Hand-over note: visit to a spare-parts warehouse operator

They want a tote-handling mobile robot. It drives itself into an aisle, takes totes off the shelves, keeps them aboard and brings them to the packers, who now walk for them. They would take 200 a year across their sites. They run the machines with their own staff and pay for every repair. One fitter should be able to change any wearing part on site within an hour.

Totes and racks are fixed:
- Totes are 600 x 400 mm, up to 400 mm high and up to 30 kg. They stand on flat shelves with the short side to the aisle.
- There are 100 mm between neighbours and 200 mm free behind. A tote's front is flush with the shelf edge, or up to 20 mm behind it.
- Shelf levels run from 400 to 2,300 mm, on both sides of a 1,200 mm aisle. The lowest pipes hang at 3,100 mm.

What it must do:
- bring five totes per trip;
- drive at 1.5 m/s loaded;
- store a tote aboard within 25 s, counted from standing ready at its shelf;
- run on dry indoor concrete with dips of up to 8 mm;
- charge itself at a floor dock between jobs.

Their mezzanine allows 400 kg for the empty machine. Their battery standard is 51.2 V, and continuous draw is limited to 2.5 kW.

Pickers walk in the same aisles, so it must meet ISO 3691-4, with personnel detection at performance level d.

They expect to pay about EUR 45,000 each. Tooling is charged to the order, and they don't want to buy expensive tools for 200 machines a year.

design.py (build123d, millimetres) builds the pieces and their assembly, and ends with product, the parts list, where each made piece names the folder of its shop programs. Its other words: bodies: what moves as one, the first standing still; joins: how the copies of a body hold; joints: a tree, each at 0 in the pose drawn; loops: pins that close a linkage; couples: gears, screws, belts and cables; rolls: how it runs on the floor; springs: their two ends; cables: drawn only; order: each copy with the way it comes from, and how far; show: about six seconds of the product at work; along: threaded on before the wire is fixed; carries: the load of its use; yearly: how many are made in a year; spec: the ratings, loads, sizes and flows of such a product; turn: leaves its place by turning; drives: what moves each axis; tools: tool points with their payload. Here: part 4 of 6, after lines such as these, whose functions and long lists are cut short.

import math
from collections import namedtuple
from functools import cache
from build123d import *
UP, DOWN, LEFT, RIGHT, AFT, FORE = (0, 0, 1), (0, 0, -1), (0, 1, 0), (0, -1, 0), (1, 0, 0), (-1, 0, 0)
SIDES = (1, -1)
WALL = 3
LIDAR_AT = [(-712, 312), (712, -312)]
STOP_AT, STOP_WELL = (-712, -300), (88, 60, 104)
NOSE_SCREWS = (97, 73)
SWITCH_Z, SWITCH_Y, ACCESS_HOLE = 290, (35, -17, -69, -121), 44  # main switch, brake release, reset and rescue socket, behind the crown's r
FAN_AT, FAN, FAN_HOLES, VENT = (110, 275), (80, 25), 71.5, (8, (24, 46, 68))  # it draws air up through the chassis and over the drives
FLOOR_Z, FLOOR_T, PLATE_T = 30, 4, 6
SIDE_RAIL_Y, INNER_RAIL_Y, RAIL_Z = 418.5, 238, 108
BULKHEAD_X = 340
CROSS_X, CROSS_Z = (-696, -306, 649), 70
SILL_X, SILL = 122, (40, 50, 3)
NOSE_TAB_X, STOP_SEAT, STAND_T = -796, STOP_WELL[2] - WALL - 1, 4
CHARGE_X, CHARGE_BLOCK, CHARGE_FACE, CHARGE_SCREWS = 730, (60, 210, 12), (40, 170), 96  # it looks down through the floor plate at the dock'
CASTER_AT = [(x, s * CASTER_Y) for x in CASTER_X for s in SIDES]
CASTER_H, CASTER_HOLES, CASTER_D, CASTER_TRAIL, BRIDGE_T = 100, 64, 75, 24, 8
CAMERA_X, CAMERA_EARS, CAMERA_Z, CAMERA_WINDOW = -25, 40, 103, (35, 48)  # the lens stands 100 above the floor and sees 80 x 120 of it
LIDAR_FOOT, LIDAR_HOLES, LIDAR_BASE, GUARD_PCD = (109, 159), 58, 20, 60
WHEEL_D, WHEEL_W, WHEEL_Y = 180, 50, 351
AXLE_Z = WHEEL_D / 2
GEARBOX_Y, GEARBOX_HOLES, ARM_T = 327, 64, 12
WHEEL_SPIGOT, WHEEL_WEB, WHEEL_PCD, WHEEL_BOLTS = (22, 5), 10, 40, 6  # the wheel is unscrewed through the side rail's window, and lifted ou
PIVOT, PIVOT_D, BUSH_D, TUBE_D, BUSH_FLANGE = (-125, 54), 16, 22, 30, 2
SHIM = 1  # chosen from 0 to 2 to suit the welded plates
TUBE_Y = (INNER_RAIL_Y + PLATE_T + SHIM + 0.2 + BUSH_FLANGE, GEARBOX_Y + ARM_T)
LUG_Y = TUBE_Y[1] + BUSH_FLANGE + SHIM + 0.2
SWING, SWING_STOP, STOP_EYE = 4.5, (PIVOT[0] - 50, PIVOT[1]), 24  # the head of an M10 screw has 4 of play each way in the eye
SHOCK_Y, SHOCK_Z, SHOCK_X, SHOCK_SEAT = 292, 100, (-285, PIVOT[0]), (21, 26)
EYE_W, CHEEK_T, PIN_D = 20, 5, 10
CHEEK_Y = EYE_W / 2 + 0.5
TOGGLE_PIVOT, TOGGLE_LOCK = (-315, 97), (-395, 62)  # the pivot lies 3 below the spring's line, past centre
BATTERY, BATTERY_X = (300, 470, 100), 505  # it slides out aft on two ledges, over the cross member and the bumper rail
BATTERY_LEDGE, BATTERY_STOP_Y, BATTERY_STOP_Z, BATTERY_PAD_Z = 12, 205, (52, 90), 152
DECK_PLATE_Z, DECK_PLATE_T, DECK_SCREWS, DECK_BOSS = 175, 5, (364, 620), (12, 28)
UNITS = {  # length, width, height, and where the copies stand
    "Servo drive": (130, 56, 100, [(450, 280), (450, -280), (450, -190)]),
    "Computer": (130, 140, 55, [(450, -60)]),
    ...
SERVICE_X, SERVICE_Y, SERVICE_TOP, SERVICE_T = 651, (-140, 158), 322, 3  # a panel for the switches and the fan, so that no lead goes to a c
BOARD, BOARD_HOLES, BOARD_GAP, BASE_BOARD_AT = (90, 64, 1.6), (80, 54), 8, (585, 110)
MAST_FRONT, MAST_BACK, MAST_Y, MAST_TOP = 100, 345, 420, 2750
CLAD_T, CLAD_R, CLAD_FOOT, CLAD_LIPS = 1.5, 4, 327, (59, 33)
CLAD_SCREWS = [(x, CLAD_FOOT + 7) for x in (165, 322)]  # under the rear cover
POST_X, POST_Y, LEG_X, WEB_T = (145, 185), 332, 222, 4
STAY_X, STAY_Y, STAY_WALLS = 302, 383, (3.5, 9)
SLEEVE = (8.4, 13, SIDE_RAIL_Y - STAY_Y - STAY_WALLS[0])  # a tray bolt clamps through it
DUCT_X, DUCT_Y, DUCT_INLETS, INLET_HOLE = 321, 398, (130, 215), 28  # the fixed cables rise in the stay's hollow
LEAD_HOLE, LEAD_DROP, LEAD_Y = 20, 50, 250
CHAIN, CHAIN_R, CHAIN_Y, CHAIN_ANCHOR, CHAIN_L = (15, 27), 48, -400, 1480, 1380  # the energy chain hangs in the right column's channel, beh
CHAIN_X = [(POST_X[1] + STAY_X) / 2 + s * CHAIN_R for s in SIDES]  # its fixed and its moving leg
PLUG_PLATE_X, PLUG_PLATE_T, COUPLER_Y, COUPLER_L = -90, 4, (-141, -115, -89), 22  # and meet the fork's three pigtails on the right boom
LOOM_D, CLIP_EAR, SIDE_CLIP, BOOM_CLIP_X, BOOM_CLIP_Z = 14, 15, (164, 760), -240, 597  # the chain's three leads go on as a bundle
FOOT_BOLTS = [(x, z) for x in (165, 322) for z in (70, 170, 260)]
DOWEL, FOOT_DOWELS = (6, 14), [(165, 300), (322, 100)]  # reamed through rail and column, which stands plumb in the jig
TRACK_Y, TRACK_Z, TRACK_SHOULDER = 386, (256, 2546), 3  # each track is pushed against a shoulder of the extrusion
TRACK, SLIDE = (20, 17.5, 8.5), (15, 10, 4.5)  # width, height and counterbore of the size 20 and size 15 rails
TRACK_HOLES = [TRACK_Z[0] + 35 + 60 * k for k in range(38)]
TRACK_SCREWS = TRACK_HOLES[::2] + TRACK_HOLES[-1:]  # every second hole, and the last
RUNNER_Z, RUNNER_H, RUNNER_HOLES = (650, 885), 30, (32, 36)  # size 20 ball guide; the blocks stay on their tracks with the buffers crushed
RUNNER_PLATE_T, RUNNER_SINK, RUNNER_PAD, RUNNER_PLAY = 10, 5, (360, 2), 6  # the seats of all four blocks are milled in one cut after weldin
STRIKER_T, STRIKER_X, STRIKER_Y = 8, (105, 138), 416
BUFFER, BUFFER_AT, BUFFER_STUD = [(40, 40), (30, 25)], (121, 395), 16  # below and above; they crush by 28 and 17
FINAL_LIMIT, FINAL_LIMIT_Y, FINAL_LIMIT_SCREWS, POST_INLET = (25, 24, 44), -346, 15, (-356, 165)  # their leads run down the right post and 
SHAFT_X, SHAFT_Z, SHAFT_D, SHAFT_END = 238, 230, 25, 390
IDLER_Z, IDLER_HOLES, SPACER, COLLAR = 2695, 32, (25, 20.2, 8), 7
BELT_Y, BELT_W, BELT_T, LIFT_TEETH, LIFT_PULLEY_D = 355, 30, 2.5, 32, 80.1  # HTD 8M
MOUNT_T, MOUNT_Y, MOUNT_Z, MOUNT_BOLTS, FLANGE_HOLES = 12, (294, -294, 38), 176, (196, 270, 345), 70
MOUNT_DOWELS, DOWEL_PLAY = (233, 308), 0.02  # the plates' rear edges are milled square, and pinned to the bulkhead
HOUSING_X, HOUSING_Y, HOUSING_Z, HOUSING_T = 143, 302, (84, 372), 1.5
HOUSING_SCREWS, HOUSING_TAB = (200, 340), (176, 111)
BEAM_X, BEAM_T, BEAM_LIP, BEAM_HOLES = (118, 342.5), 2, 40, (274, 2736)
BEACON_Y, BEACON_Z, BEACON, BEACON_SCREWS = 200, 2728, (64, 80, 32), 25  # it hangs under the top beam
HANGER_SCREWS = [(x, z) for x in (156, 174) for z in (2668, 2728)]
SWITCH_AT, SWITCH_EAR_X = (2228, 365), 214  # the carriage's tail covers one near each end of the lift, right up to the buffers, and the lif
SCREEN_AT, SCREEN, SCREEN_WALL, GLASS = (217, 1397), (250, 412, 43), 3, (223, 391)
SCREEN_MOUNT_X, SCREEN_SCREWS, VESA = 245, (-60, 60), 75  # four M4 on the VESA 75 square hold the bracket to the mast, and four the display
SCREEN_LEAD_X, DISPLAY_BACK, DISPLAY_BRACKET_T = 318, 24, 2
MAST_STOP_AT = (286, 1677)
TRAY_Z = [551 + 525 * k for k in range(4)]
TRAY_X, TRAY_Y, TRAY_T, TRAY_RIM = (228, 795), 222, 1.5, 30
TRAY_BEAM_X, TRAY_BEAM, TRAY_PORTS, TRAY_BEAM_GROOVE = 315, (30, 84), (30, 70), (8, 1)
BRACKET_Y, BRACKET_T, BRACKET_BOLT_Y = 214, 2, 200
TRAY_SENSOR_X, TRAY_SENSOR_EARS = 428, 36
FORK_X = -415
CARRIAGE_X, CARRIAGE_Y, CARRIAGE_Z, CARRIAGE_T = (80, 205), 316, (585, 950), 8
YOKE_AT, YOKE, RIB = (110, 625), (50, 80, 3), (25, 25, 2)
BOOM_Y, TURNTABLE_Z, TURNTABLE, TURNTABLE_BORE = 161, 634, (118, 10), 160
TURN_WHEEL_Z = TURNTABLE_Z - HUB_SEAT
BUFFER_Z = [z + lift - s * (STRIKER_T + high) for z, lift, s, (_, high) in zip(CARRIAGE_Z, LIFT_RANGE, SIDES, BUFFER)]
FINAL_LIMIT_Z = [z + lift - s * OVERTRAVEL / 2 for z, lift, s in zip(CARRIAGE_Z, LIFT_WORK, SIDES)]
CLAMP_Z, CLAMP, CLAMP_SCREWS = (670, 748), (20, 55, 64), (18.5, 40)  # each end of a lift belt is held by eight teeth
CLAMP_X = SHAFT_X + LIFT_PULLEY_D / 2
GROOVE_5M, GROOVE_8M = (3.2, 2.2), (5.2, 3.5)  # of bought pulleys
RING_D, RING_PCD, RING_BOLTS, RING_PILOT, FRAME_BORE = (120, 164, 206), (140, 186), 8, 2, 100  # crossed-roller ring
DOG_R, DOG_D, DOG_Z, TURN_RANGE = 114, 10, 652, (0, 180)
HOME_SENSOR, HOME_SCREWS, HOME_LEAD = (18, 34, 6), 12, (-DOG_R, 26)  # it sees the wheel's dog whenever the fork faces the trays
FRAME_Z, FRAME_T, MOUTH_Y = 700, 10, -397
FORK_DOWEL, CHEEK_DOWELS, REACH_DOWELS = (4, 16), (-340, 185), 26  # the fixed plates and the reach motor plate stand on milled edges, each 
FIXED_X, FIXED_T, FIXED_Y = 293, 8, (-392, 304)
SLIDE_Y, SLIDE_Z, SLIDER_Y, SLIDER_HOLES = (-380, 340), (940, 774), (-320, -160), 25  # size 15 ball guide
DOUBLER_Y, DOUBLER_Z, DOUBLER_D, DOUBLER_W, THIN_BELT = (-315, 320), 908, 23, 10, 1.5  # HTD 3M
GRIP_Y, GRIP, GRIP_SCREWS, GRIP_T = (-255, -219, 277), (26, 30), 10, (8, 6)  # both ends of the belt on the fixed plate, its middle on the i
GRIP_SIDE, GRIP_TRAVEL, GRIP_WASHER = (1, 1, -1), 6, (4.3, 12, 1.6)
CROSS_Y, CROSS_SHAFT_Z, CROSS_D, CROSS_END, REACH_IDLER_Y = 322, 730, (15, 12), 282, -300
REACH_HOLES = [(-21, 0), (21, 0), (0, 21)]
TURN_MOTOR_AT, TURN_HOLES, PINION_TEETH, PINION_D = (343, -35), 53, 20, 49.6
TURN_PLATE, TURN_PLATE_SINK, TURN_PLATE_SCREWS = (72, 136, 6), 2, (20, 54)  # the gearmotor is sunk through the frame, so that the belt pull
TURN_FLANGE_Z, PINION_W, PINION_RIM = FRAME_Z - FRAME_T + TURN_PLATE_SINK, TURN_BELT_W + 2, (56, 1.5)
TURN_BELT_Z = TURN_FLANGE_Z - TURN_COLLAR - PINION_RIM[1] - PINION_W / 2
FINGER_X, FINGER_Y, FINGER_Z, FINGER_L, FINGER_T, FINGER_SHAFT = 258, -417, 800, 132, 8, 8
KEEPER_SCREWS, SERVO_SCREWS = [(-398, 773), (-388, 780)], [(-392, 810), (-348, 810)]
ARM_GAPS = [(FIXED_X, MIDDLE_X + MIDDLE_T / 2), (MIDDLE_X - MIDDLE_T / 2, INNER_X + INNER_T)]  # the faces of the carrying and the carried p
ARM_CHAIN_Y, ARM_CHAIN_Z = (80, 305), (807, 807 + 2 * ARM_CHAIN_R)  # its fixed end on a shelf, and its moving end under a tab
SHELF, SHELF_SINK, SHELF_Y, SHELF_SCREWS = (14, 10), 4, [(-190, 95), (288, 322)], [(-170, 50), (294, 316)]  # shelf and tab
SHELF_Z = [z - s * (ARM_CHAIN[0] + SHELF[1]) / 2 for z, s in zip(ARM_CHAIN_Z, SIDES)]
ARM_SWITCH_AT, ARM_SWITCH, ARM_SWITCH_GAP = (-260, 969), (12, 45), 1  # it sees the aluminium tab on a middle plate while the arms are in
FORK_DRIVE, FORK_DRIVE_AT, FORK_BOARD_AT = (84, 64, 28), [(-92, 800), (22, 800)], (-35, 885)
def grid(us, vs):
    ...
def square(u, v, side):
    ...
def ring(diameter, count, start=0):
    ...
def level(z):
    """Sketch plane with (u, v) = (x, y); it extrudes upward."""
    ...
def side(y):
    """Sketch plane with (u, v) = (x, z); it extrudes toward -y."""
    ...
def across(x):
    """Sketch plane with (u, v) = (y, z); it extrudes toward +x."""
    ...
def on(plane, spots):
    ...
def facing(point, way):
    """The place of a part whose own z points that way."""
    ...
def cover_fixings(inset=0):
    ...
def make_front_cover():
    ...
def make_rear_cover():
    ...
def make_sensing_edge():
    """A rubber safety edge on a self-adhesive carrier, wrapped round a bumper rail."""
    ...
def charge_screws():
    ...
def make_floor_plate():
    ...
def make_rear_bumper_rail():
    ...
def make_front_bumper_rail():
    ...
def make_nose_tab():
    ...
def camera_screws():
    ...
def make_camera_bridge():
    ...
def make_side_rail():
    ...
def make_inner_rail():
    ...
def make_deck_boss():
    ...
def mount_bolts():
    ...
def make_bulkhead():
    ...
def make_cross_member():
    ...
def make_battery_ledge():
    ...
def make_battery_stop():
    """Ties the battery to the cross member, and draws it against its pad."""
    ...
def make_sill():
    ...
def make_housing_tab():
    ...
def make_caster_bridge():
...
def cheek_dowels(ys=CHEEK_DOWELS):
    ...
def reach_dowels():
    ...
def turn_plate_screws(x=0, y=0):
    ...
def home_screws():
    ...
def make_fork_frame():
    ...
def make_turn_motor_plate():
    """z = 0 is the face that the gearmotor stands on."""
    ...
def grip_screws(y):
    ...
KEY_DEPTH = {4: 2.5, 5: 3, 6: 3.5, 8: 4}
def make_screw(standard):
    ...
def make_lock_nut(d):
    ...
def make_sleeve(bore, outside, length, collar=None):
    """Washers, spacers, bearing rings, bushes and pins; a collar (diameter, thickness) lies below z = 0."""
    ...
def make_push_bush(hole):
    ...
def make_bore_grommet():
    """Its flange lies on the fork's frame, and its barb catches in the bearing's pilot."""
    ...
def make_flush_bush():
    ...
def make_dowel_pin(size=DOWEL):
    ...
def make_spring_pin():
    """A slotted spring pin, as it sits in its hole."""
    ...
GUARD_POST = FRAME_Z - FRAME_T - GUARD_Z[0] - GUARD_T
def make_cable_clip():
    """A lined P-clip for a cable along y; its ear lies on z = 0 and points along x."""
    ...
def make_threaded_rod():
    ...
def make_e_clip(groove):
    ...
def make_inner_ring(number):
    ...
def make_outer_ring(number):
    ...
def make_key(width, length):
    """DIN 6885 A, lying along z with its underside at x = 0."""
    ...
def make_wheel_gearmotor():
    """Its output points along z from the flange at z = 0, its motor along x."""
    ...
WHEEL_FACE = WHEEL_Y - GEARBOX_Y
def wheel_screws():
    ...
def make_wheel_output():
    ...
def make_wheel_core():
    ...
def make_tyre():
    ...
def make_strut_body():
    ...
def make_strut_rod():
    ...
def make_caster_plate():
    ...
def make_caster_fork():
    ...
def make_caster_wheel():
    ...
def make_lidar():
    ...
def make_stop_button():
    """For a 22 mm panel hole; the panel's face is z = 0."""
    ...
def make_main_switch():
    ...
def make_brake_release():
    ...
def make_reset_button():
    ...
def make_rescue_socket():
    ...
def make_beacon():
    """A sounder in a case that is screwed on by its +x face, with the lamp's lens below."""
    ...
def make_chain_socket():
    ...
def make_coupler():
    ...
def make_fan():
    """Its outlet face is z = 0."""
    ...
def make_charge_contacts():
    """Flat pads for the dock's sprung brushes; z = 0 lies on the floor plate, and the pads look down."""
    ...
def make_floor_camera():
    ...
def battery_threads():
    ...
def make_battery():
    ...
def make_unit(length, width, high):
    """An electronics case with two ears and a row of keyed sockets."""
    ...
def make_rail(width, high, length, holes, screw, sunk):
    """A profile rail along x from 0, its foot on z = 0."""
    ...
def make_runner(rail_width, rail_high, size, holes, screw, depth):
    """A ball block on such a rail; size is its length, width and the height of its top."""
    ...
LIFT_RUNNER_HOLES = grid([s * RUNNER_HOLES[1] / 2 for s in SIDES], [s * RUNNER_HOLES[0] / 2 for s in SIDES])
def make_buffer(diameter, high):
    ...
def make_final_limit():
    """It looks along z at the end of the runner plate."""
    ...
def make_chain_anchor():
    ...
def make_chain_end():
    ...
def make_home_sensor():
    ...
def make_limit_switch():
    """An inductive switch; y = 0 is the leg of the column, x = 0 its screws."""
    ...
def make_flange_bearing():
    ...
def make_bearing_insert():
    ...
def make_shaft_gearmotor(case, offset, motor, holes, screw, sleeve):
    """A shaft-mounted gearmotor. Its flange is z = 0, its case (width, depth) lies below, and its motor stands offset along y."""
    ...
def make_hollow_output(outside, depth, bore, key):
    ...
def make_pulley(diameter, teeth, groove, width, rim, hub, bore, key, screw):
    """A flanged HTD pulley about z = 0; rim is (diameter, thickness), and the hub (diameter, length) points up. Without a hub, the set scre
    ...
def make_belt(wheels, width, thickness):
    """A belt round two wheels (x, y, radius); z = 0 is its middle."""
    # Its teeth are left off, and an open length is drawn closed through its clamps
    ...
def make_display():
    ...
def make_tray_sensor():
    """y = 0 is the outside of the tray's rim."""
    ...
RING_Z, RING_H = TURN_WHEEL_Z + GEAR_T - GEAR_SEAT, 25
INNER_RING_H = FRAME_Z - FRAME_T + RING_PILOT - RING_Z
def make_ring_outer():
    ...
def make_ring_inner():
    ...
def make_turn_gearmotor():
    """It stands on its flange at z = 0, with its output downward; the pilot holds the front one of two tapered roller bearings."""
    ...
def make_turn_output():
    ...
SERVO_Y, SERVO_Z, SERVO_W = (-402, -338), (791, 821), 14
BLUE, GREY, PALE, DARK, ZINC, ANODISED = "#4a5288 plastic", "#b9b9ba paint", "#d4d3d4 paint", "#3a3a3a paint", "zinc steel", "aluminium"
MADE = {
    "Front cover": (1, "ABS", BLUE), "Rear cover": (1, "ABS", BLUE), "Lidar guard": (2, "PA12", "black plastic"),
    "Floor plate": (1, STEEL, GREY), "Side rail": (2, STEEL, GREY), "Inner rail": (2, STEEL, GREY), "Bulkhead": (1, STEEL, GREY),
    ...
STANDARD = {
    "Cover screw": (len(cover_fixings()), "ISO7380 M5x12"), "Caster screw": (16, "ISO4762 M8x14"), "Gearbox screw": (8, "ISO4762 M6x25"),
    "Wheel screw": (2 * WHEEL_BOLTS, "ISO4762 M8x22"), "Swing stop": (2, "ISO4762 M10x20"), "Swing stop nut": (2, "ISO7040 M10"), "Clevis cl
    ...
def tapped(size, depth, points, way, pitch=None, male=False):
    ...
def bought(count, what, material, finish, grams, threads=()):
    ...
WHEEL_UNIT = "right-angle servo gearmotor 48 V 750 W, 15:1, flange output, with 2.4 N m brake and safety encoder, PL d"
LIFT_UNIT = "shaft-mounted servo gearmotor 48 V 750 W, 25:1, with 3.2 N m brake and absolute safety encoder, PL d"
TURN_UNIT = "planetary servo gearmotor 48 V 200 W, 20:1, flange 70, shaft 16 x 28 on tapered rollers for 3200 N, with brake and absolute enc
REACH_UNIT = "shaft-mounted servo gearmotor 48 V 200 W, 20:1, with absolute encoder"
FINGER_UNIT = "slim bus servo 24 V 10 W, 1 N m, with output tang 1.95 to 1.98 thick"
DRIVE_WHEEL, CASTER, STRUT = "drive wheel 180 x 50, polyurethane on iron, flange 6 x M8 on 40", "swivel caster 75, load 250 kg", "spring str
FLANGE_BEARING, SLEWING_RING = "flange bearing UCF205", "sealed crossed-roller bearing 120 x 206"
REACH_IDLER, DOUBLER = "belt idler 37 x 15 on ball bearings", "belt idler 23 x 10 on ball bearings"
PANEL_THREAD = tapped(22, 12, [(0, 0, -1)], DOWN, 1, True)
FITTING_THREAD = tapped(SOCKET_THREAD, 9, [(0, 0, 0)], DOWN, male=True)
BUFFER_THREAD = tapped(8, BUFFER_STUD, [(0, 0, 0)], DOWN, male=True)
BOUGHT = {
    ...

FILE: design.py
    "Wheel gearmotor": bought(2, WHEEL_UNIT, "steel", "black paint", 6200, tapped(6, 16, on(Plane.XY, square(0, 0, GEARBOX_HOLES)), DOWN)),
    "Wheel output": bought(2, WHEEL_UNIT, "steel", "steel", 560, tapped(8, 14, on(level(WHEEL_FACE), wheel_screws()), DOWN)),
    "Wheel core": bought(2, DRIVE_WHEEL, "cast iron", "grey paint", 2150),
    "Tyre": bought(2, DRIVE_WHEEL, "polyurethane", "#b5532a plastic", 460),
    "Pivot bush": bought(4, "flanged bronze bush 16 x 22 x 25", "bronze", "bronze", 45),
    "Pivot shim": bought(6, "shim washer DIN 988 16 x 22 x 1", "steel", "steel", 1.4), "Clevis shim": bought(8, "shim washer DIN 988 10 x 16 x 1", "steel", "steel", 1),
    "Strut body": bought(2, STRUT, "steel", "blackened steel", 240), "Strut rod": bought(2, STRUT, "steel", "chrome", 150),
    "Caster plate": bought(4, CASTER, "steel", ZINC, 300), "Caster fork": bought(4, CASTER, "steel", ZINC, 450), "Caster wheel": bought(4, CASTER, "PA6", "black plastic", 160),
    "Lidar": bought(2, "safety lidar 270 degrees, 24 V 4 W", "plastic", "#1c1c1c plastic", 260, tapped(3, 8, on(level(LIDAR_BASE), ring(GUARD_PCD, 2)), DOWN)),
    "Stop button": bought(2, "short-body emergency stop button 22 mm, 2 NC inside, 25 deep with its plug, 24 V 2 A", "plastic", "#d4d3d4 plastic", 40, PANEL_THREAD),
    "Main switch": bought(1, "rotary main switch 22 mm, 24 V 2 A, works the battery's relay", "plastic", "black plastic", 35, PANEL_THREAD),
    "Brake release": bought(1, "key switch 22 mm, three positions, changeover and NC contacts, 24 V 2 A", "plastic", "black plastic", 45, PANEL_THREAD),
    "Reset button": bought(1, "push button 22 mm, 1 NO, 24 V 2 A", "plastic", "#2a5cb0 plastic", 25, PANEL_THREAD),
    "Rescue socket": bought(1, "keyed two-pole panel socket 22 mm, 24 V 5 A", "plastic", "black plastic", 20, PANEL_THREAD),
    "Beacon": bought(1, "flashing amber LED beacon with sounder, 24 V 4 W, 85 dB", "plastic", "#e09a20 plastic", 160, tapped(4, 9, [(BEACON[0] / 2, s * BEACON_SCREWS, 0) for s in SIDES], FORE)),
    "Panel nut": bought(6, "panel nut M22 x 1", "plastic", "black plastic", 2, tapped(22, 5, [(0, 0, 0)], UP, 1)),
    "Fan": bought(1, "fan 80 x 80 x 25, 24 V 2 W", "plastic", "black plastic", 70),
    "Charge contacts": bought(1, "charging contact plate, flush, 2 pads 60 x 30 and pilot pad, 60 V 30 A", "plastic", "black plastic", 290, tapped(5, 9, [(0, y, 0) for _, y in charge_screws()], UP)),
    "Floor camera": bought(1, "floor code camera 24 V 3 W, Ethernet, reading distance 100", "aluminium", "black paint", 260),
    "Battery": bought(1, "LiFePO4 battery 51.2 V 27 Ah, 54 A, 135 A for 10 s, with protection, relay, thermistors, CAN, piloted charge port and handles", "steel", "black paint", 22400, tapped(6, 12, battery_threads(), FORE)),
    "Servo drive": bought(3, "servo drive 48 V 20 A, 60 A peak, CANopen, two-channel STO, quick-stop input, brake output with its own supply", "aluminium", "black paint", 750),
    "Computer": bought(1, "fanless computer 24 V 30 W with Wi-Fi, Ethernet and CAN", "aluminium", ANODISED, 1100),
    "Safety controller": bought(1, "two-channel safety controller 24 V 5 W, PL d, with delayed outputs", "plastic", "#d8b820 plastic", 350),
    "Speed monitor": bought(1, "safe speed and position monitor for three axes, 24 V 4 W, PL d", "plastic", "#d8b820 plastic", 220),
    "Fuse block": bought(1, "fuse block 24 V 20 A, ten ways with blade fuses of 1 to 3 A", "plastic", "black plastic", 120),
    "Converter": bought(1, "DC-DC converter 48 V to 24 V 12 A", "aluminium", ANODISED, 450),
    "Contactor": bought(2, "DC contactor 80 V 100 A with precharge and mirror contact, coil 24 V", "plastic", "black plastic", 350),
    "Brake relay": bought(2, "safety relay, two force-guided contacts in series, 24 V 6 A", "plastic", "#d8b820 plastic", 130),
    "Network switch": bought(1, "Ethernet switch, 8 ports, 24 V 4 W", "aluminium", "black paint", 200),
    "Tilt sensor": bought(1, "two-axis safety tilt sensor 24 V", "aluminium", "black paint", 60),
    "Fuse holder": bought(1, "fuse holder with fuse 80 V 63 A", "plastic", "black plastic", 70),
    "Branch fuse": bought(2, "fuse holder with fuse 80 V 15 A", "plastic", "black plastic", 70),
    "Brake chopper": bought(1, "braking chopper 60 V with resistor, 1.5 kW for 1 s", "aluminium", ANODISED, 380),
    "Base board spacer": bought(4, "spacer 3.2 x 6 x 8", "PA6", "white plastic", 0.2), "Fork board spacer": bought(4, "spacer 3.2 x 6 x 8", "PA6", "white plastic", 0.2),
    "Track": bought(2, "profile rail HGR20 x 2290", "steel", "steel", 5060),
    "Runner": bought(4, "ball block HGH20CA", "steel", "steel", 300, tapped(5, 6, on(level(RUNNER_H), LIFT_RUNNER_HOLES), DOWN)),
    "Limit switch": bought(2, "inductive limit switch 24 V", "plastic", "#b9b9ba plastic", 45),
    "Final limit": bought(2, "inductive safety limit switch 24 V, two outputs, PL d", "plastic", "#d8b820 plastic", 45),
    "Buffer": bought(2, "cellular polyurethane buffer 40 x 40 with steel end plates and stud M8, 75 J", "polyurethane", "#c8b070 plastic", 70, BUFFER_THREAD),
    "Top buffer": bought(2, "cellular polyurethane buffer 30 x 25 with stud M8, 20 J", "polyurethane", "#c8b070 plastic", 30, BUFFER_THREAD),
    "Chain anchor": bought(1, "energy chain 15 x 27 with opening links, radius 48, 1380 long, with its fixed end link", "PA6", "black plastic", 12),
    "Chain end": bought(1, "moving end link for energy chain 15 x 27", "PA6", "black plastic", 8),
    "Chain socket": bought(3, "M12 panel socket with lead, front mounting M16 x 1.5, coded L (63 V 16 A), A or X", "brass", "nickel", 25, FITTING_THREAD),
    "Coupler": bought(3, "M12 bulkhead coupler M16 x 1.5, coded L (63 V 16 A), A or X", "brass", "nickel", 30, FITTING_THREAD),
    "Arm link": bought(8, "end link, two to each energy chain 10 x 12 with opening links, radius 28, 345 long", "PA6", "black plastic", 1.5),
    "Arm switch": bought(1, "inductive safety switch M12 x 1, 24 V, two outputs, PL d", "brass", "nickel", 30, tapped(*ARM_SWITCH, [(0, 0, 0)], UP, male=True)),
    "Flange bearing": bought(2, FLANGE_BEARING, "cast iron", "#2f5f4a paint", 690),
    "Bearing insert": bought(2, FLANGE_BEARING, "steel", "steel", 110, tapped(6, 4.5, [(-17, 0, 31.5)], AFT)),
    "Lift gearmotor": bought(1, LIFT_UNIT, "steel", "black paint", 7400, tapped(8, 24, on(Plane.XY, square(0, 0, FLANGE_HOLES)), DOWN)),
    "Lift output": bought(1, LIFT_UNIT, "steel", "steel", 370),
    "Lift key": bought(4, "parallel key DIN 6885 A 8 x 7 x 28", "steel", "steel", 11.5),
    "Lift pulley": bought(2, "toothed pulley HTD 32-8M-30, bore 25, keyway in line with a groove", "aluminium", ANODISED, 500, tapped(6, 12.5, [(-25, 0, 26.5)], AFT)),
    "Lift belt": bought(2, "toothed belt HTD 8M-30, steel cord, open length", "polyurethane", "#77757a plastic", 960),
    "Display": bought(1, "touch display 17.3 inch, 24 V 15 W, VESA 75, with sealing tape", "glass", "#2e2b2e plastic", 1700, tapped(4, 8, on(level(DISPLAY_BACK), square(0, 0, VESA)), UP)),
    "Cable bush": bought(1, "push-in cable bush 20, long", "PA6", "black plastic", 2), "Inlet bush": bought(4, "push-in cable bush 28", "PA6", "black plastic", 2),
    "Lead bush": bought(5, "push-in cable bush 13, countersunk", "PA6", "black plastic", 0.5),
    "Outlet bush": bought(2, "push-in cable bush 20", "PA6", "black plastic", 1), "Beam bush": bought(4, "push-in cable bush 20", "PA6", "black plastic", 1),
    "Cable clip": bought(2, "rubber-lined P-clip 14", "steel", ZINC, 7), "Bore grommet": bought(1, "snap-in edge grommet 100", "PA6", "black plastic", 9), "Tray sleeve": bought(16, "steel spacer 8.4 x 13 x 32", "steel", ZINC, 19),
    "Wheel dog": bought(1, "spring pin ISO 8752 10 x 30", "steel", "blackened steel", 11), "Frame dog": bought(2, "spring pin ISO 8752 10 x 30", "steel", "blackened steel", 11),
    "Guard post": bought(3, "hexagon standoff M4 x 50, male and female", "steel", ZINC, 16, tapped(4, 10, [(0, 0, 0)], UP) + tapped(4, 8, [(0, 0, GUARD_POST)], UP, male=True)),
    "Tray sensor": bought(4, "diffuse light sensor 24 V", "plastic", "#d4d3d4 plastic", 45, tapped(3, 8, [(s * TRAY_SENSOR_EARS, 0, 17) for s in SIDES], LEFT)),
    "Ring outer": bought(1, SLEWING_RING, "steel", "steel", 2250, tapped(6, 18, on(Plane.XY, ring_screws()), UP)),
    "Ring inner": bought(1, SLEWING_RING, "steel", "steel", 2200, tapped(6, 18, on(level(INNER_RING_H), ring(RING_PCD[0], RING_BOLTS)), DOWN)),
    "Turn gearmotor": bought(1, TURN_UNIT, "steel", "black paint", 3100, tapped(5, 10, on(Plane.XY, square(0, 0, TURN_HOLES)), UP)),
    "Turn motor washer": bought(4, "heavy washer DIN 7349 5.3 x 15 x 2", "steel", ZINC, 2.4),
    "Turn output": bought(1, TURN_UNIT, "steel", "steel", 220),
    "Turn pinion": bought(1, "toothed pulley HTD 20-8M-25 without hub, bore 16", "aluminium", ANODISED, 120, tapped(5, 13, [(-21, 0, 0)], AFT)),
    "Turn belt": bought(1, "toothed belt HTD 1200-8M-25, steel cord, endless", "polyurethane", "black plastic", 190),
    "Home sensor": bought(1, "flat inductive sensor 24 V", "plastic", "black plastic", 8),
    "Reach gearmotor": bought(1, REACH_UNIT, "steel", "black paint", 2000, tapped(4, 12, on(Plane.XY, REACH_HOLES), DOWN)),
    "Reach output": bought(1, REACH_UNIT, "steel", "steel", 60),
    "Reach motor key": bought(1, "parallel key DIN 6885 A 5 x 5 x 25", "steel", "steel", 5), "Reach key": bought(2, "parallel key DIN 6885 A 4 x 4 x 16", "steel", "steel", 2),
    "Reach pulley": bought(2, "toothed pulley HTD 24-5M-15, bore 12", "aluminium", ANODISED, 55, tapped(4, 5, [(-11, 0, 14.5)], AFT)),
    "Reach idler": bought(2, REACH_IDLER, "aluminium", ANODISED, 50), "Reach idler core": bought(2, REACH_IDLER, "steel", "steel", 28, tapped(8, 30.5, [(0, 0, -21)], UP)),
    "Reach belt": bought(2, "toothed belt HTD 5M-15, steel cord, open length", "polyurethane", "black plastic", 75),
    "Doubler": bought(4, DOUBLER, "aluminium", ANODISED, 13), "Doubler core": bought(4, DOUBLER, "steel", "steel", 4),
    "Doubler belt": bought(2, "toothed belt HTD 3M-10, steel cord, open length", "polyurethane", "#c8c8c8 plastic", 35),
    "Outer guide": bought(2, "profile rail MGN15 x 720", "steel", "steel", 760), "Inner guide": bought(2, "profile rail MGN15 x 720", "steel", "steel", 760),
    "Outer block": bought(4, "ball block MGN15H", "steel", "steel", 92, tapped(3, 4, on(level(16), square(0, 0, SLIDER_HOLES)), DOWN)),
    "Inner block": bought(4, "ball block MGN15H", "steel", "steel", 92, tapped(3, 4, on(level(16), square(0, 0, SLIDER_HOLES)), DOWN)),
    "Finger servo": bought(2, FINGER_UNIT, "aluminium", "#b9b9ba paint", 70, tapped(3, SERVO_W, on(across(-SERVO_W / 2), SERVO_SCREWS), AFT)),
    "Servo shaft": bought(2, FINGER_UNIT, "steel", "steel", 2.5), "Finger bush": bought(4, "bronze bush 8 x 10 x 8", "bronze", "bronze", 2),
    "Grip washer": bought(8, "heavy washer DIN 7349 4.3 x 12 x 1.6", "steel", ZINC, 1.2), "Thrust washer": bought(4, "shim washer DIN 988 8 x 14 x 1", "steel", "steel", 0.8),
    "Fork drive": bought(2, "servo drive 48 V 6 A, 18 A peak, CANopen, two-channel STO, safely limited torque, quick-stop input, brake output with its own supply", "aluminium", "black paint", 190),
    "Tote sensor": bought(1, "diffuse light sensor 24 V", "plastic", "black plastic", 50, tapped(4, 11, [(s * 32, 0, 0) for s in SIDES], UP)),
    "Fork camera": bought(1, "depth camera 24 V 4 W, Ethernet, two M12 sockets on its back", "aluminium", "black paint", 170, tapped(4, 9, [(s * 35, 0, 0) for s in SIDES], DOWN)),
}
COUNT = {name: row[0] for table in (MADE, STANDARD, BOUGHT) for name, row in table.items()}


# ======== Places. Copies on the left (+y; on the fork +x) come first.
def screw(name):
    return make_screw(STANDARD[name][1])


def outward(y, spots, way=1):
    """On both sides of the robot at spots (x, z), looking outward, or inward for way = -1."""
    return [facing((x, s * y, z), (0, s * way, 0)) for s in SIDES for x, z in spots]


def on_arms(x, spots, way=1):
    """On both arms of the fork at spots (y, z), looking outward, or inward for way = -1."""
    return [facing((FORK_X + s * x, y, z), (s * way, 0, 0)) for s in SIDES for y, z in spots]


def looking(way, plane, spots):
    return [facing(point, way) for point in on(plane, spots)]


def through_cladding(spots):
    """Screw heads on both columns; every second one clamps the cladding too."""
    return [facing((x, s * (SIDE_RAIL_Y, MAST_Y)[n % 2], z), (0, s, 0)) for s in SIDES for n, (x, z) in enumerate(spots)]


def set_screw(shaft, length, z):
    return facing((-shaft / 2 - length, 0, z), FORE)


def service(y, z):
    """A place on the back of the service panel."""
    return facing((SERVICE_X, y, z), AFT)


FORK = Pos(FORK_X, 0, 0)
FLIPS = (Rot(0, 0, 0), Rot(0, 180, 0))
HALF_TURNS = (Rot(0, 0, 0), Rot(0, 0, 180))
SHOCK_PINS = [(SHOCK_X[0], SHOCK_Z), (SHOCK_X[1], SHOCK_Z), TOGGLE_PIVOT, TOGGLE_LOCK]
LIDAR_TURNS = (Rot(0, 0, 0), Rot(0, 0, -90))
LIDARS = [Pos(*spot, z) * turn for spot, z, turn in zip(LIDAR_AT, LIDAR_FOOT, LIDAR_TURNS)]
PANELS = [(facing((*STOP_AT, STOP_SEAT), UP), STAND_T), (facing((MAST_STOP_AT[0], -MAST_Y, MAST_STOP_AT[1]), RIGHT), CLAD_T + WEB_T),
          *((service(y, SWITCH_Z), SERVICE_T) for y in SWITCH_Y)]

DECK_TOP = DECK_PLATE_Z + DECK_PLATE_T
LIFT_AXLE = [(SHAFT_X, SHAFT_Z)]
IDLER_AXLE = [(SHAFT_X, IDLER_Z)]
BUFFERS = [Pos(POST_X[0], s * BUFFER_AT[1], z) * Rot(90 - 90 * k, 0, 0) for s in SIDES for z, k in zip(BUFFER_Z, SIDES)]
CLAMPS = [Pos(CLAMP_X, s * BELT_Y, z) * Rot(90 - 90 * s, 0, 0) for s in SIDES for z in CLAMP_Z]
SCREEN_PLACE = facing((SCREEN_AT[0], -MAST_Y - 1, SCREEN_AT[1]), RIGHT)
CROSS_AXLE = [(CROSS_Y, CROSS_SHAFT_Z)]
CROSS_PLACE = facing((FORK_X, CROSS_Y, CROSS_SHAFT_Z), AFT)
LIFT_PLACE = facing((SHAFT_X, 0, SHAFT_Z), LEFT)
PINION_PLACE = FORK * Pos(*TURN_MOTOR_AT, TURN_BELT_Z)
TURN_MOTOR_PLACE = FORK * Pos(*TURN_MOTOR_AT, TURN_FLANGE_Z)
DOUBLER_R = DOUBLER_D / 2
FINGERS = [FORK * Pos(s * FINGER_X, FINGER_Y, FINGER_Z) for s in SIDES]
GRIPS = [(s, k, y) for s in SIDES for k, y in zip(GRIP_SIDE, GRIP_Y)]
FIXED_GRIP_SCREWS = grip_screws(GRIP_Y[0]) + grip_screws(GRIP_Y[1])
CLIPS = [facing((SIDE_CLIP[0], -CARRIAGE_Y, SIDE_CLIP[1]), LEFT), facing((BOOM_CLIP_X, CARRIAGE_T / 2 - BOOM_Y, BOOM_CLIP_Z), LEFT) * Rot(0, 0, -90)]
DRIVE_FACE = -FIXED_X - FIXED_T
CHAIN_ENDS = [(s, gap, end) for s in SIDES for gap in ARM_GAPS for end in (0, 1)]
CHAIN_BARS = [facing((FORK_X + s * gap[end], 0, SHELF_Z[end]), (-s * SIDES[end], 0, 0)) for s, gap, end in CHAIN_ENDS]
ARM_LINKS = [FORK * Pos(s * sum(gap) / 2, ARM_CHAIN_Y[end], SHELF_Z[end] + SIDES[end] * SHELF[1] / 2) * FLIPS[end] for s, gap, end in CHAIN_ENDS]
ARM_SWITCH_X = -ARM_GAPS[0][1] - ARM_SWITCH_GAP
BOARDS = [Pos(*BASE_BOARD_AT, DECK_TOP + BOARD_GAP), facing((FORK_X + DRIVE_FACE - BOARD_GAP, *FORK_BOARD_AT), FORE)]

if __name__ == "__main__":
    assembly = Compound(children=[
        # Chassis
        Location() * make_floor_plate(),  # Floor plate-1
        *[Pos(0, s * (SIDE_RAIL_Y + PLATE_T / 2), 0) * make_side_rail() for s in SIDES],  # Side rail
        *[Pos(0, s * (INNER_RAIL_Y + PLATE_T / 2), 0) * make_inner_rail() for s in SIDES],  # Inner rail
        Pos(BULKHEAD_X, 0, 0) * make_bulkhead(),  # Bulkhead-1
        *[Pos(x, 0, 0) * make_cross_member() for x in CROSS_X],  # Cross member
        Pos(SILL_X, 0, FLOOR_Z + SILL[1] / 2) * make_sill(),  # Sill-1
        *[Pos(HOUSING_X + HOUSING_T, s * HOUSING_TAB[0], 0) * make_housing_tab() for s in SIDES],  # Housing tab
        *[Pos(x, y, CASTER_H) * HALF_TURNS[y < 0] * make_caster_bridge() for x, y in CASTER_AT],  # Caster bridge
        *[Pos(0, s * (LUG_Y + PLATE_T / 2), 0) * make_pivot_lug() for s in SIDES],  # Pivot lug
        *[Pos(0, s * SHOCK_Y, 0) * make_toggle_lug() for s in SIDES],  # Toggle lug
        Pos(*LIDAR_AT[0], 0) * make_front_lidar_bracket(),  # Front lidar bracket-1
        Pos(*LIDAR_AT[1], 0) * LIDAR_TURNS[1] * make_rear_lidar_bracket(),  # Rear lidar bracket-1
        HALF_TURNS[1] * make_front_bumper_rail(),  # Front bumper rail-1
        Location() * make_rear_bumper_rail(),  # Rear bumper rail-1
        *[Pos(NOSE_TAB_X, s * NOSE_SCREWS[0], 0) * make_nose_tab() for s in SIDES],  # Nose tab
        Pos(*STOP_AT, 0) * make_stop_bracket(),  # Stop bracket-1
        Pos(0, MOUNT_Y[2] + (MOUNT_T + PLATE_T) / 2, 0) * make_mount_leg(),  # Mount leg-1
        Location() * make_camera_bridge(),  # Camera bridge-1
        *[Pos(BULKHEAD_X + PLATE_T, s * (INNER_RAIL_Y - BATTERY_LEDGE / 2), CROSS_Z) * make_battery_ledge() for s in SIDES],  # Battery ledge
        *[facing(*spot) * make_cover_boss() for spot in cover_fixings(WALL)],  # Cover boss
        *[Pos(*spot, DECK_PLATE_Z) * make_deck_boss() for spot in deck_screws()],  # Deck boss
        *[Pos(x, y, 0) * make_caster_plate() for x, y in CASTER_AT],  # Caster plate
        *[Pos(x, y, 0) * make_caster_fork() for x, y in CASTER_AT],  # Caster fork
        *[facing((x + CASTER_TRAIL, y, CASTER_D / 2), LEFT) * make_caster_wheel() for x, y in CASTER_AT],  # Caster wheel
        *[place * screw("Caster screw") for spot in CASTER_AT for place in looking(DOWN, level(CASTER_H - 5), square(*spot, CASTER_HOLES))],  # Caster screw
        # Drive modules
        *[Pos(0, s * (GEARBOX_Y + ARM_T / 2), 0) * make_swing_plate() for s in SIDES],  # Swing plate
        *[place * make_pivot_tube() for place in outward(TUBE_Y[0], [PIVOT])],  # Pivot tube
        *[Pos(0, s * SHOCK_Y + k * (CHEEK_Y + CHEEK_T / 2), 0) * make_strut_cheek() for s in SIDES for k in (-s, s)],  # Strut cheek
        *[Pos(0, s * (TUBE_Y[0] + 1 + CHEEK_T / 2), 0) * make_stop_lever() for s in SIDES],  # Stop lever
        *[facing((PIVOT[0], s * y, PIVOT[1]), (0, s * way, 0)) * make_sleeve(PIVOT_D + 0.02, BUSH_D, 25, (28, BUSH_FLANGE)) for s in SIDES for y, way in zip(TUBE_Y, SIDES)],  # Pivot bush
        *[place * make_wheel_gearmotor() for place in outward(GEARBOX_Y, [(0, AXLE_Z)])],  # Wheel gearmotor
        *[place * make_wheel_output() for place in outward(GEARBOX_Y, [(0, AXLE_Z)])],  # Wheel output
        *[place * screw("Gearbox screw") for place in outward(GEARBOX_Y + ARM_T, square(0, AXLE_Z, GEARBOX_HOLES))],  # Gearbox screw
        *[place * make_wheel_core() for place in outward(WHEEL_Y, [(0, AXLE_Z)])],  # Wheel core
        *[place * make_tyre() for place in outward(WHEEL_Y, [(0, AXLE_Z)])],  # Tyre
        *[place * Pos(*spot, WHEEL_WEB) * screw("Wheel screw") for place in outward(WHEEL_Y, [(0, AXLE_Z)]) for spot in wheel_screws()],  # Wheel screw
        *[place * make_pivot_pin() for place in outward(INNER_RAIL_Y, [PIVOT], -1)],  # Pivot pin
        *[facing((PIVOT[0], s * y, PIVOT[1]), (0, s, 0)) * make_sleeve(PIVOT_D + 0.1, 22, SHIM) for s in SIDES for y in (INNER_RAIL_Y + PLATE_T, LUG_Y - SHIM, LUG_Y + PLATE_T)],  # Pivot shim
        *[place * Rot(0, 0, 180) * make_e_clip(12) for place in outward(INNER_RAIL_Y + PIVOT_PIN[1], [PIVOT])],  # Pivot clip
        *[place * screw("Swing stop") for place in outward(INNER_RAIL_Y + PLATE_T, [SWING_STOP])],  # Swing stop
        *[place * make_lock_nut(10) for place in outward(INNER_RAIL_Y, [SWING_STOP], -1)],  # Swing stop nut
        *[facing((SHOCK_X[0], s * SHOCK_Y, SHOCK_Z), AFT) * Rot(0, 0, 90) * make_strut_body() for s in SIDES],  # Strut body
        *[facing((SHOCK_X[1], s * SHOCK_Y, SHOCK_Z), FORE) * Rot(0, 0, 90) * make_strut_rod() for s in SIDES],  # Strut rod
        *[facing((SHOCK_X[0] + SHOCK_SEAT[0], s * SHOCK_Y, SHOCK_Z), AFT) * make_strut_spring() for s in SIDES],  # Strut spring
        *[Pos(0, s * SHOCK_Y + k * (CHEEK_Y + CHEEK_T / 2), 0) * make_toggle_link() for s in SIDES for k in (-s, s)],  # Toggle link
        *[place * make_clevis_pin() for place in outward(SHOCK_Y + CHEEK_Y + CHEEK_T, SHOCK_PINS)],  # Clevis pin
        *[place * make_sleeve(PIN_D + 0.1, 16, SHIM) for place in outward(SHOCK_Y - CHEEK_Y - CHEEK_T, SHOCK_PINS, -1)],  # Clevis shim
        *[facing((x, s * (SHOCK_Y + CHEEK_Y + CHEEK_T - CLEVIS_PIN[1]), z), (0, -s, 0)) * Rot(0, 0, -90 * s) * make_e_clip(8) for s in SIDES for x, z in SHOCK_PINS],  # Clevis clip
        # Sensors, battery and electronics
        *[place * make_lidar() for place in LIDARS],  # Lidar
        *[place * Pos(*spot, 4) * screw("Lidar screw") for place in LIDARS for spot in lidar_screws()],  # Lidar screw
        *[place * Pos(0, 0, LIDAR_BASE) * make_lidar_guard() for place in LIDARS],  # Lidar guard
        *[place * Pos(*spot, LIDAR_BASE + 4) * screw("Guard screw") for place in LIDARS for spot in ring(GUARD_PCD, 2)],  # Guard screw
        Pos(CAMERA_X, 0, CAMERA_Z) * make_floor_camera(),  # Floor camera-1
        *[Pos(*spot, CAMERA_Z + 3) * screw("Camera screw") for spot in camera_screws()],  # Camera screw
        Pos(BATTERY_X, 0, CROSS_Z) * make_battery(),  # Battery-1
        facing((BULKHEAD_X + PLATE_T, 0, BATTERY_PAD_Z), AFT) * make_battery_pad(),  # Battery pad-1
        *[Pos(CROSS_X[-1] + PLATE_T, s * BATTERY_STOP_Y, 0) * make_battery_stop() for s in SIDES],  # Battery stop
        *[place * screw("Battery screw") for place in looking(AFT, across(CROSS_X[-1] + PLATE_T + 4), grid((BATTERY_STOP_Y, -BATTERY_STOP_Y), BATTERY_STOP_Z))],  # Battery screw
        Pos(0, 0, DECK_PLATE_Z) * make_electronics_plate(),  # Electronics plate-1
        *[Pos(*spot, DECK_TOP) * screw("Deck screw") for spot in deck_screws()],  # Deck screw
        *[Pos(*spot, DECK_TOP) * make_unit(*UNITS["Servo drive"][:3]) for spot in UNITS["Servo drive"][3]],  # Servo drive
        *[Pos(*spot, DECK_TOP) * make_unit(*UNITS["Computer"][:3]) for spot in UNITS["Computer"][3]],  # Computer
        *[Pos(*spot, DECK_TOP) * make_unit(*UNITS["Safety controller"][:3]) for spot in UNITS["Safety controller"][3]],  # Safety controller
        *[Pos(*spot, DECK_TOP) * make_unit(*UNITS["Converter"][:3]) for spot in UNITS["Converter"][3]],  # Converter
        *[Pos(*spot, DECK_TOP) * make_unit(*UNITS["Contactor"][:3]) for spot in UNITS["Contactor"][3]],  # Contactor
        *[Pos(*spot, DECK_TOP) * make_unit(*UNITS["Fuse holder"][:3]) for spot in UNITS["Fuse holder"][3]],  # Fuse holder
        *[Pos(*spot, DECK_TOP) * make_unit(*UNITS["Branch fuse"][:3]) for spot in UNITS["Branch fuse"][3]],  # Branch fuse
        *[Pos(*spot, DECK_TOP) * make_unit(*UNITS["Brake chopper"][:3]) for spot in UNITS["Brake chopper"][3]],  # Brake chopper
        *[Pos(*spot, DECK_TOP) * make_unit(*UNITS["Brake relay"][:3]) for spot in UNITS["Brake relay"][3]],  # Brake relay
        *[Pos(*spot, DECK_TOP) * make_unit(*UNITS["Network switch"][:3]) for spot in UNITS["Network switch"][3]],  # Network switch
        *[Pos(*spot, DECK_TOP) * make_unit(*UNITS["Tilt sensor"][:3]) for spot in UNITS["Tilt sensor"][3]],  # Tilt sensor
        *[Pos(*spot, DECK_TOP) * make_unit(*UNITS["Speed monitor"][:3]) for spot in UNITS["Speed monitor"][3]],  # Speed monitor
        *[Pos(*spot, DECK_TOP) * make_unit(*UNITS["Fuse block"][:3]) for spot in UNITS["Fuse block"][3]],  # Fuse block
        *[Pos(*spot, DECK_TOP + 3) * screw("Unit screw") for name in UNITS for spot in unit_screws(name)],  # Unit screw
        *[place * make_io_board() for place in BOARDS],  # IO board
        *[Pos(*spot, DECK_TOP) * make_sleeve(3.2, 6, BOARD_GAP) for spot in board_screws(*BASE_BOARD_AT)],  # Base board spacer
        *[Pos(*spot, DECK_TOP + BOARD_GAP + BOARD[2]) * screw("Base board screw") for spot in board_screws(*BASE_BOARD_AT)],  # Base board screw
        Location() * make_service_panel(),  # Service panel-1
        *[Pos(*spot, DECK_TOP + SERVICE_T) * screw("Service screw") for spot in service_screws()],  # Service screw
        *[place * make_stop_button() for place, _ in PANELS[:2]],  # Stop button
        PANELS[2][0] * make_main_switch(),  # Main switch-1
        PANELS[3][0] * make_brake_release(),  # Brake release-1
        PANELS[4][0] * make_reset_button(),  # Reset button-1
        PANELS[5][0] * make_rescue_socket(),  # Rescue socket-1
        *[place * Pos(0, 0, -wall - 5) * make_sleeve(22, 28, 5) for place, wall in PANELS],  # Panel nut
        service(*FAN_AT) * Pos(0, 0, FAN[1]) * make_fan(),  # Fan-1
        *[service(*FAN_AT) * Pos(*spot, FAN[1]) * screw("Fan screw") for spot in square(0, 0, FAN_HOLES)],  # Fan screw
        *[service(*FAN_AT) * facing((*spot, -SERVICE_T), DOWN) * make_lock_nut(4) for spot in square(0, 0, FAN_HOLES)],  # Fan nut
        Pos(CHARGE_X, 0, FLOOR_Z) * make_charge_contacts(),  # Charge contacts-1
        *[place * screw("Contact screw") for place in looking(DOWN, level(FLOOR_Z - FLOOR_T), charge_screws())],  # Contact screw
        *[turn * make_sensing_edge() for turn in HALF_TURNS[::-1]],  # Sensing edge
        # Covers
        Location() * make_front_cover(),  # Front cover-1
        Location() * make_rear_cover(),  # Rear cover-1
        *[facing(*spot) * screw("Cover screw") for spot in cover_fixings()],  # Cover screw
        # Lift drive
        *[Pos(0, y, 0) * make_bearing_plate() for y in MOUNT_Y[:2]],  # Bearing plate
        Pos(0, MOUNT_Y[2], 0) * make_lift_motor_plate(),  # Lift motor plate-1
        *[place * screw("Mount bolt") for place in looking(AFT, across(BULKHEAD_X + PLATE_T), mount_bolts())],  # Mount bolt
        *[place * make_dowel_pin() for place in looking(FORE, across(BULKHEAD_X + PLATE_T), grid(MOUNT_Y, MOUNT_DOWELS))],  # Mount dowel
        *[Pos(0, s * (POST_Y - TIE_L / 2), 0) * make_mount_tie() for s in SIDES],  # Mount tie
        *[place * screw("Tie bolt") for place in outward(MOUNT_Y[0] - MOUNT_T / 2, tie_bolts(), -1)],  # Tie bolt
        *[place * screw("Leg bolt") for place in looking(LEFT, side(MOUNT_Y[2] + MOUNT_T / 2 + PLATE_T), tie_bolts())],  # Leg bolt
        *[place * make_flange_bearing() for place in outward(MOUNT_Y[0] - MOUNT_T / 2, LIFT_AXLE, -1)],  # Flange bearing
        *[place * make_bearing_insert() for place in outward(MOUNT_Y[0] - MOUNT_T / 2, LIFT_AXLE, -1)],  # Bearing insert
        *[place * set_screw(SHAFT_D, 5, 31.5) * screw("Insert set screw") for place in outward(MOUNT_Y[0] - MOUNT_T / 2, LIFT_AXLE, -1)],  # Insert set screw
        *[place * screw("Flange bolt") for place in outward(MOUNT_Y[0] - MOUNT_T / 2 - 14, square(SHAFT_X, SHAFT_Z, FLANGE_HOLES), -1)],  # Flange bolt
        *[place * make_lift_shaft() for place in outward(0, LIFT_AXLE)],  # Lift shaft
        *[place * Pos(SHAFT_D / 2 - KEY_DEPTH[8], 0, z) * make_key(8, length) for place in outward(0, LIFT_AXLE) for z, length in LIFT_KEYS],  # Lift key
        LIFT_PLACE * Pos(0, 0, MOUNT_Y[2] - MOUNT_T / 2) * make_shaft_gearmotor((90, 64), 90, (80, 180), square(0, 0, FLANGE_HOLES), 8, 40),  # Lift gearmotor-1
        LIFT_PLACE * Pos(0, 0, MOUNT_Y[2] - MOUNT_T / 2 - 1) * make_hollow_output(40, 62, SHAFT_D, 8),  # Lift output-1
        *[place * screw("Lift motor bolt") for place in looking(LEFT, side(MOUNT_Y[2] + MOUNT_T / 2), square(SHAFT_X, SHAFT_Z, FLANGE_HOLES))],  # Lift motor bolt
        *[place * make_pulley(LIFT_PULLEY_D, LIFT_TEETH, GROOVE_8M, BELT_W + 2, (88, 2), (50, 17), SHAFT_D, 8, 6) for place in outward(BELT_Y, LIFT_AXLE)],  # Lift pulley
        *[place * set_screw(SHAFT_D, 10, 26.5) * screw("Lift set screw") for place in outward(BELT_Y, LIFT_AXLE)],  # Lift set screw
        *[facing((0, s * BELT_Y, 0), RIGHT) * make_belt([(SHAFT_X, z, LIFT_PULLEY_D / 2) for z in (SHAFT_Z, IDLER_Z)], BELT_W, BELT_T) for s in SIDES],  # Lift belt
        Location() * make_cross_housing(),  # Cross housing-1
        *[place * screw("Housing screw") for place in looking(FORE, across(HOUSING_X), housing_screws())],  # Housing screw
        # Mast
        Location() * make_left_column(),  # Left column-1
        Location() * make_right_column(),  # Right column-1
        *[place * screw("Foot bolt") for place in outward(SIDE_RAIL_Y + PLATE_T, FOOT_BOLTS)],  # Foot bolt
        *[place * make_dowel_pin() for place in outward(SIDE_RAIL_Y + PLATE_T, FOOT_DOWELS, -1)],  # Foot dowel
        *[place * make_push_bush(INLET_HOLE) for place in outward(STAY_Y, grid([DUCT_X], DUCT_INLETS))],  # Inlet bush
        *[place * make_push_bush(LEAD_HOLE) for place in looking(AFT, across(STAY_X), stay_outlets()[-1:]) + looking(FORE, across(POST_X[1]), [POST_INLET])],  # Outlet bush
        *[place * make_chain_socket() for place in looking(FORE, across(STAY_X), stay_outlets()[:-1])],  # Chain socket
        *[place * make_flush_bush() for place in looking(LEFT, side(STAY_Y), tray_outlets())],  # Lead bush
        *[place * make_sleeve(*SLEEVE) for place in outward(STAY_Y + STAY_WALLS[0], tray_bolts())],  # Tray sleeve
        *[Plane((POST_X[0], s * TRACK_Y, TRACK_Z[0]), x_dir=UP, z_dir=FORE).location * make_rail(*TRACK[:2], TRACK_Z[1] - TRACK_Z[0], [z - TRACK_Z[0] for z in TRACK_HOLES], 5, TRACK[2]) for s in SIDES],  # Track
        *[place * screw("Track screw") for place in looking(FORE, across(POST_X[0] - TRACK[1] + TRACK[2]), grid((TRACK_Y, -TRACK_Y), TRACK_SCREWS))],  # Track screw
        *[place * make_buffer_block() for place in BUFFERS],  # Buffer block
        *[facing((POST_X[0] - BUFFER_GRIP, s * y, z), FORE) * screw("Buffer screw") for s in SIDES for y, z in buffer_screws()],  # Buffer screw
        *[place * Pos(BUFFER_AT[0] - POST_X[0], 0, 0) * make_buffer(*BUFFER[0]) for place in BUFFERS[::2]],  # Buffer
        *[place * Pos(BUFFER_AT[0] - POST_X[0], 0, 0) * make_buffer(*BUFFER[1]) for place in BUFFERS[1::2]],  # Top buffer
        *[facing((POST_X[0], FINAL_LIMIT_Y, z), FORE) * make_final_limit() for z in FINAL_LIMIT_Z],  # Final limit
        *[place * screw("Final limit screw") for place in looking(FORE, across(POST_X[0] - FINAL_LIMIT[0] + 9), final_limit_screws())],  # Final limit screw
        Location() * make_chain_anchor(),  # Chain anchor-1
        *[place * screw("Anchor screw") for place in looking(LEFT, side(WEB_T + 4 - SIDE_RAIL_Y), anchor_screws())],  # Anchor screw
        *[Pos(SWITCH_EAR_X, POST_Y, z) * make_limit_switch() for z in SWITCH_AT],  # Limit switch
        *[place * screw("Switch screw") for place in looking(RIGHT, side(POST_Y - 3), switch_screws())],  # Switch screw
        *[place * make_idler_stub() for place in outward(SIDE_RAIL_Y - WEB_T, IDLER_AXLE, -1)],  # Idler stub
        *[place * screw("Stub screw") for place in through_cladding(stub_screws())],  # Stub screw
        *[place * make_top_idler() for place in outward(BELT_Y, IDLER_AXLE)],  # Top idler
        *[place * make_idler_spacer() for place in outward(BELT_Y, IDLER_AXLE)],  # Idler spacer
        *[place * make_idler_collar() for place in outward(POST_Y + COLLAR / 2, IDLER_AXLE)],  # Idler collar
        *[place * Pos(0, 0, z) * make_inner_ring("6004") for place in outward(BELT_Y, IDLER_AXLE) for z in (4, -16)],  # Idler inner ring
        *[place * Pos(0, 0, z) * make_outer_ring("6004") for place in outward(BELT_Y, IDLER_AXLE) for z in (4, -16)],  # Idler outer ring
        *[place * screw("Idler screw") for place in outward(POST_Y - PLATE_T, IDLER_AXLE, -1)],  # Idler screw
        Location() * make_top_beam(),  # Top beam-1
        Location() * make_antenna_pan(),  # Antenna pan-1
        *[Pos(0, s * (POST_Y - PLATE_T / 2), 0) * make_beam_hanger() for s in SIDES],  # Beam hanger
        *[place * screw("Hanger screw") for place in outward(POST_Y - PLATE_T, HANGER_SCREWS, -1)],  # Hanger screw
        Pos(BEAM_X[1] - BEAM_T - BEACON[0] / 2, BEACON_Y, BEACON_Z) * make_beacon(),  # Beacon-1
        *[place * screw("Beacon screw") for place in looking(AFT, across(BEAM_X[1]), beacon_screws())],  # Beacon screw
        Location() * make_left_cladding(),  # Left cladding-1
        Location() * make_right_cladding(),  # Right cladding-1
        *[place * screw("Cladding screw") for place in outward(MAST_Y, CLAD_SCREWS)],  # Cladding screw
        SCREEN_PLACE * make_screen_bracket(),  # Screen bracket-1
        *[SCREEN_PLACE * facing(point, tuple(-Vector(way))) * make_sleeve(4, *CLINCH[2:], CLINCH[:2]) for point, way in screen_screws(SCREEN_NEST + 2)],  # Screen nut
        *[place * screw("Screen mount screw") for place in looking(RIGHT, side(-MAST_Y - 2), screen_mount_screws())],  # Screen mount screw
        facing((SCREEN_LEAD_X, -MAST_Y - 2, SCREEN_AT[1]), LEFT) * make_sleeve(LEAD_HOLE - 4, LEAD_HOLE, 12.5, (LEAD_HOLE + 4, 1.5)),  # Cable bush-1
        SCREEN_PLACE * make_screen_housing(),  # Screen housing-1
        SCREEN_PLACE * make_display(),  # Display-1
        SCREEN_PLACE * make_display_bracket(),  # Display bracket-1
        *[SCREEN_PLACE * place * screw("Display screw") for place in looking(DOWN, level(DISPLAY_BACK - DISPLAY_BRACKET_T), square(0, 0, VESA))],  # Display screw
        *[SCREEN_PLACE * facing(*spot) * screw("Screen screw") for spot in screen_screws()],  # Screen screw

        # Trays
        *[Pos(TRAY_BEAM_X, 0, z - TRAY_T) * make_tray_beam() for z in TRAY_Z],  # Tray beam
        *[facing((TRAY_BEAM_X + TRAY_BEAM[0] / 2, LEAD_Y, z - TRAY_T - LEAD_DROP), FORE) * make_push_bush(LEAD_HOLE) for z in TRAY_Z],  # Beam bush
        *[place * screw("Tray bolt") for place in through_cladding(tray_bolts())],  # Tray bolt
        *[Pos(0, 0, z) * make_tray() for z in TRAY_Z],  # Tray
        *[Pos(0, 0, z) * make_left_tray_bracket() for z in TRAY_Z],  # Left tray bracket
        *[Pos(0, 0, z) * make_right_tray_bracket() for z in TRAY_Z],  # Right tray bracket
        *[facing((x + TRAY_BEAM[0] / 2 + BRACKET_T, s * BRACKET_BOLT_Y, z), AFT) * screw("Bracket screw") for x, z in tray_bolts() for s in SIDES],  # Bracket screw
        *[Pos(TRAY_SENSOR_X, TRAY_Y, z) * make_tray_sensor() for z in TRAY_Z],  # Tray sensor
        *[facing((x, TRAY_Y - TRAY_T, z + v), RIGHT) * screw("Tray sensor screw") for z in TRAY_Z for x, v in tray_sensor_screws()],  # Tray sensor screw
        # Carriage
        *[Plane((POST_X[0], s * TRACK_Y, z), x_dir=UP, z_dir=FORE).location * make_runner(*TRACK[:2], (77.5, 44, RUNNER_H), LIFT_RUNNER_HOLES, 5, 6) for s in SIDES for z in RUNNER_Z],  # Runner
        *[Pos(0, s * (CARRIAGE_Y + CARRIAGE_T / 2), 0) * make_carriage_side() for s in SIDES],  # Carriage side
        *[Pos(POST_X[0] - RUNNER_H - RUNNER_PLATE_T, 0, sum(CARRIAGE_Z) / 2) * Rot(90 - 90 * s, 0, 0) * make_runner_plate() for s in SIDES],  # Runner plate
        *[Pos(CARRIAGE_X[0] + RIB[0] / 2, s * (CARRIAGE_Y + CARRIAGE_T + RIB[1] / 2), sum(CARRIAGE_Z) / 2) * Rot(90, 0, 0) * make_carriage_rib() for s in SIDES],  # Carriage rib
        *[Pos(0, 0, z - k * STRIKER_T / 2) * Rot(90 - 90 * s, 0, 0) * make_striker() for s in SIDES for z, k in zip(CARRIAGE_Z, SIDES)],  # Striker
        Pos(178, CARRIAGE_Y + CARRIAGE_T / 2, CARRIAGE_Z[1]) * make_home_flag(),  # Home flag-1
        Pos(YOKE_AT[0], 0, YOKE_AT[1]) * make_yoke(),  # Yoke-1
        *[Pos(0, s * BOOM_Y, 0) * make_boom() for s in SIDES],  # Boom
        Pos(PLUG_PLATE_X - PLUG_PLATE_T, 0, 0) * make_plug_plate(),  # Plug plate-1
        *[place * make_coupler() for place in looking(AFT, across(PLUG_PLATE_X), couplers())],  # Coupler
        FORK * Pos(0, 0, TURNTABLE_Z - TURNTABLE[1]) * make_turntable(),  # Turntable-1
        *[place * screw("Runner screw") for s in SIDES for place in looking(FORE, across(POST_X[0] - RUNNER_H - RUNNER_PLATE_T + RUNNER_SINK), runner_screws(s))],  # Runner screw
        *[place * make_belt_block() for place in CLAMPS],  # Belt block
        *[place * screw("Clamp bolt") for place in outward(CARRIAGE_Y, [spot for z in CLAMP_Z for spot in clamp_bolts(z)], -1)],  # Clamp bolt
        *[place * Pos(BELT_T, 0, 0) * make_belt_cap() for place in CLAMPS],  # Belt cap
        *[place * head * screw("Clamp screw") for place in CLAMPS for head in looking(AFT, across(BELT_T + 8), clamp_screws())],  # Clamp screw
        *[Pos(CLAMP_X - CLAMP[0] / 2 - 2, s * BELT_Y, CLAMP_Z[1] + CLAMP[2] / 2 + 9) * make_threaded_rod() for s in SIDES],  # Tension bolt
        *[facing((CLAMP_X - CLAMP[0] / 2 - 2, s * BELT_Y, z - k * CLAMP[2] / 2), (0, 0, -k)) * make_lock_nut(6) for s in SIDES for z, k in zip(CLAMP_Z, SIDES)],  # Tension nut
        *[place * make_cable_clip() for place in CLIPS],  # Cable clip
        *[place * Pos(CLIP_EAR, 0, 2) * screw("Clip screw") for place in CLIPS],  # Clip screw
        Location() * make_chain_arm(),  # Chain arm-1
        *[place * screw("Chain arm screw") for place in looking(LEFT, side(-CARRIAGE_Y), chain_arm_screws())],  # Chain arm screw
        Location() * make_chain_end(),  # Chain end-1
        *[place * screw("Chain end screw") for place in looking(FORE, across(CHAIN_X[1] + CHAIN[0] / 2 - 2), chain_end_screws())],  # Chain end screw
        # Turning the fork
        *[FORK * Pos(*spot, TURNTABLE_Z - TURNTABLE[1]) * make_dowel_pin() for spot in hub_dowel()],  # Hub dowel
        *[FORK * place * screw("Turntable screw") for place in looking(DOWN, level(TURNTABLE_Z - TURNTABLE[1]), hub_screws())],  # Turntable screw
        FORK * Pos(0, 0, TURN_WHEEL_Z) * make_turn_wheel(),  # Turn wheel-1
        FORK * Pos(0, -DOG_R, DOG_Z) * make_spring_pin(),  # Wheel dog-1
        FORK * Pos(0, 0, RING_Z) * make_ring_outer(),  # Ring outer-1
        FORK * Pos(0, 0, RING_Z) * make_ring_inner(),  # Ring inner-1
        *[FORK * place * screw("Outer ring screw") for place in looking(DOWN, level(TURN_WHEEL_Z + RING_SINK), ring_screws())],  # Outer ring screw
        FORK * make_fork_frame(),  # Fork frame-1
        *[FORK * Pos(*spot, FRAME_Z) * screw("Inner ring screw") for spot in ring(RING_PCD[0], RING_BOLTS)],  # Inner ring screw
        *[FORK * Pos(*spot, FRAME_Z - 28) * make_spring_pin() for spot in dogs()],  # Frame dog
        FORK * facing((0, 0, FRAME_Z), DOWN) * make_bore_grommet(),  # Bore grommet-1
        FORK * facing((-DOG_R, 0, FRAME_Z - FRAME_T), DOWN) * make_home_sensor(),  # Home sensor-1
        *[FORK * place * screw("Home sensor screw") for place in looking(DOWN, level(FRAME_Z - FRAME_T - HOME_SENSOR[2] + 2), home_screws())],  # Home sensor screw
        *[FORK * Pos(*spot, FRAME_Z - FORK_DOWEL[1] / 2) * make_dowel_pin(FORK_DOWEL) for spot in cheek_dowels() + reach_dowels()],  # Fork dowel
        TURN_MOTOR_PLACE * make_turn_motor_plate(),  # Turn motor plate-1
        TURN_MOTOR_PLACE * make_turn_gearmotor(),  # Turn gearmotor-1
        TURN_MOTOR_PLACE * make_turn_output(),  # Turn output-1
        *[TURN_MOTOR_PLACE * place * make_sleeve(5.3, 15, 2) for place in looking(DOWN, level(-TURN_PLATE[2]), turn_plate_screws())],  # Turn motor washer
        *[TURN_MOTOR_PLACE * place * screw("Turn plate screw") for place in looking(DOWN, level(-TURN_PLATE[2] - 2), turn_plate_screws())],  # Turn plate screw
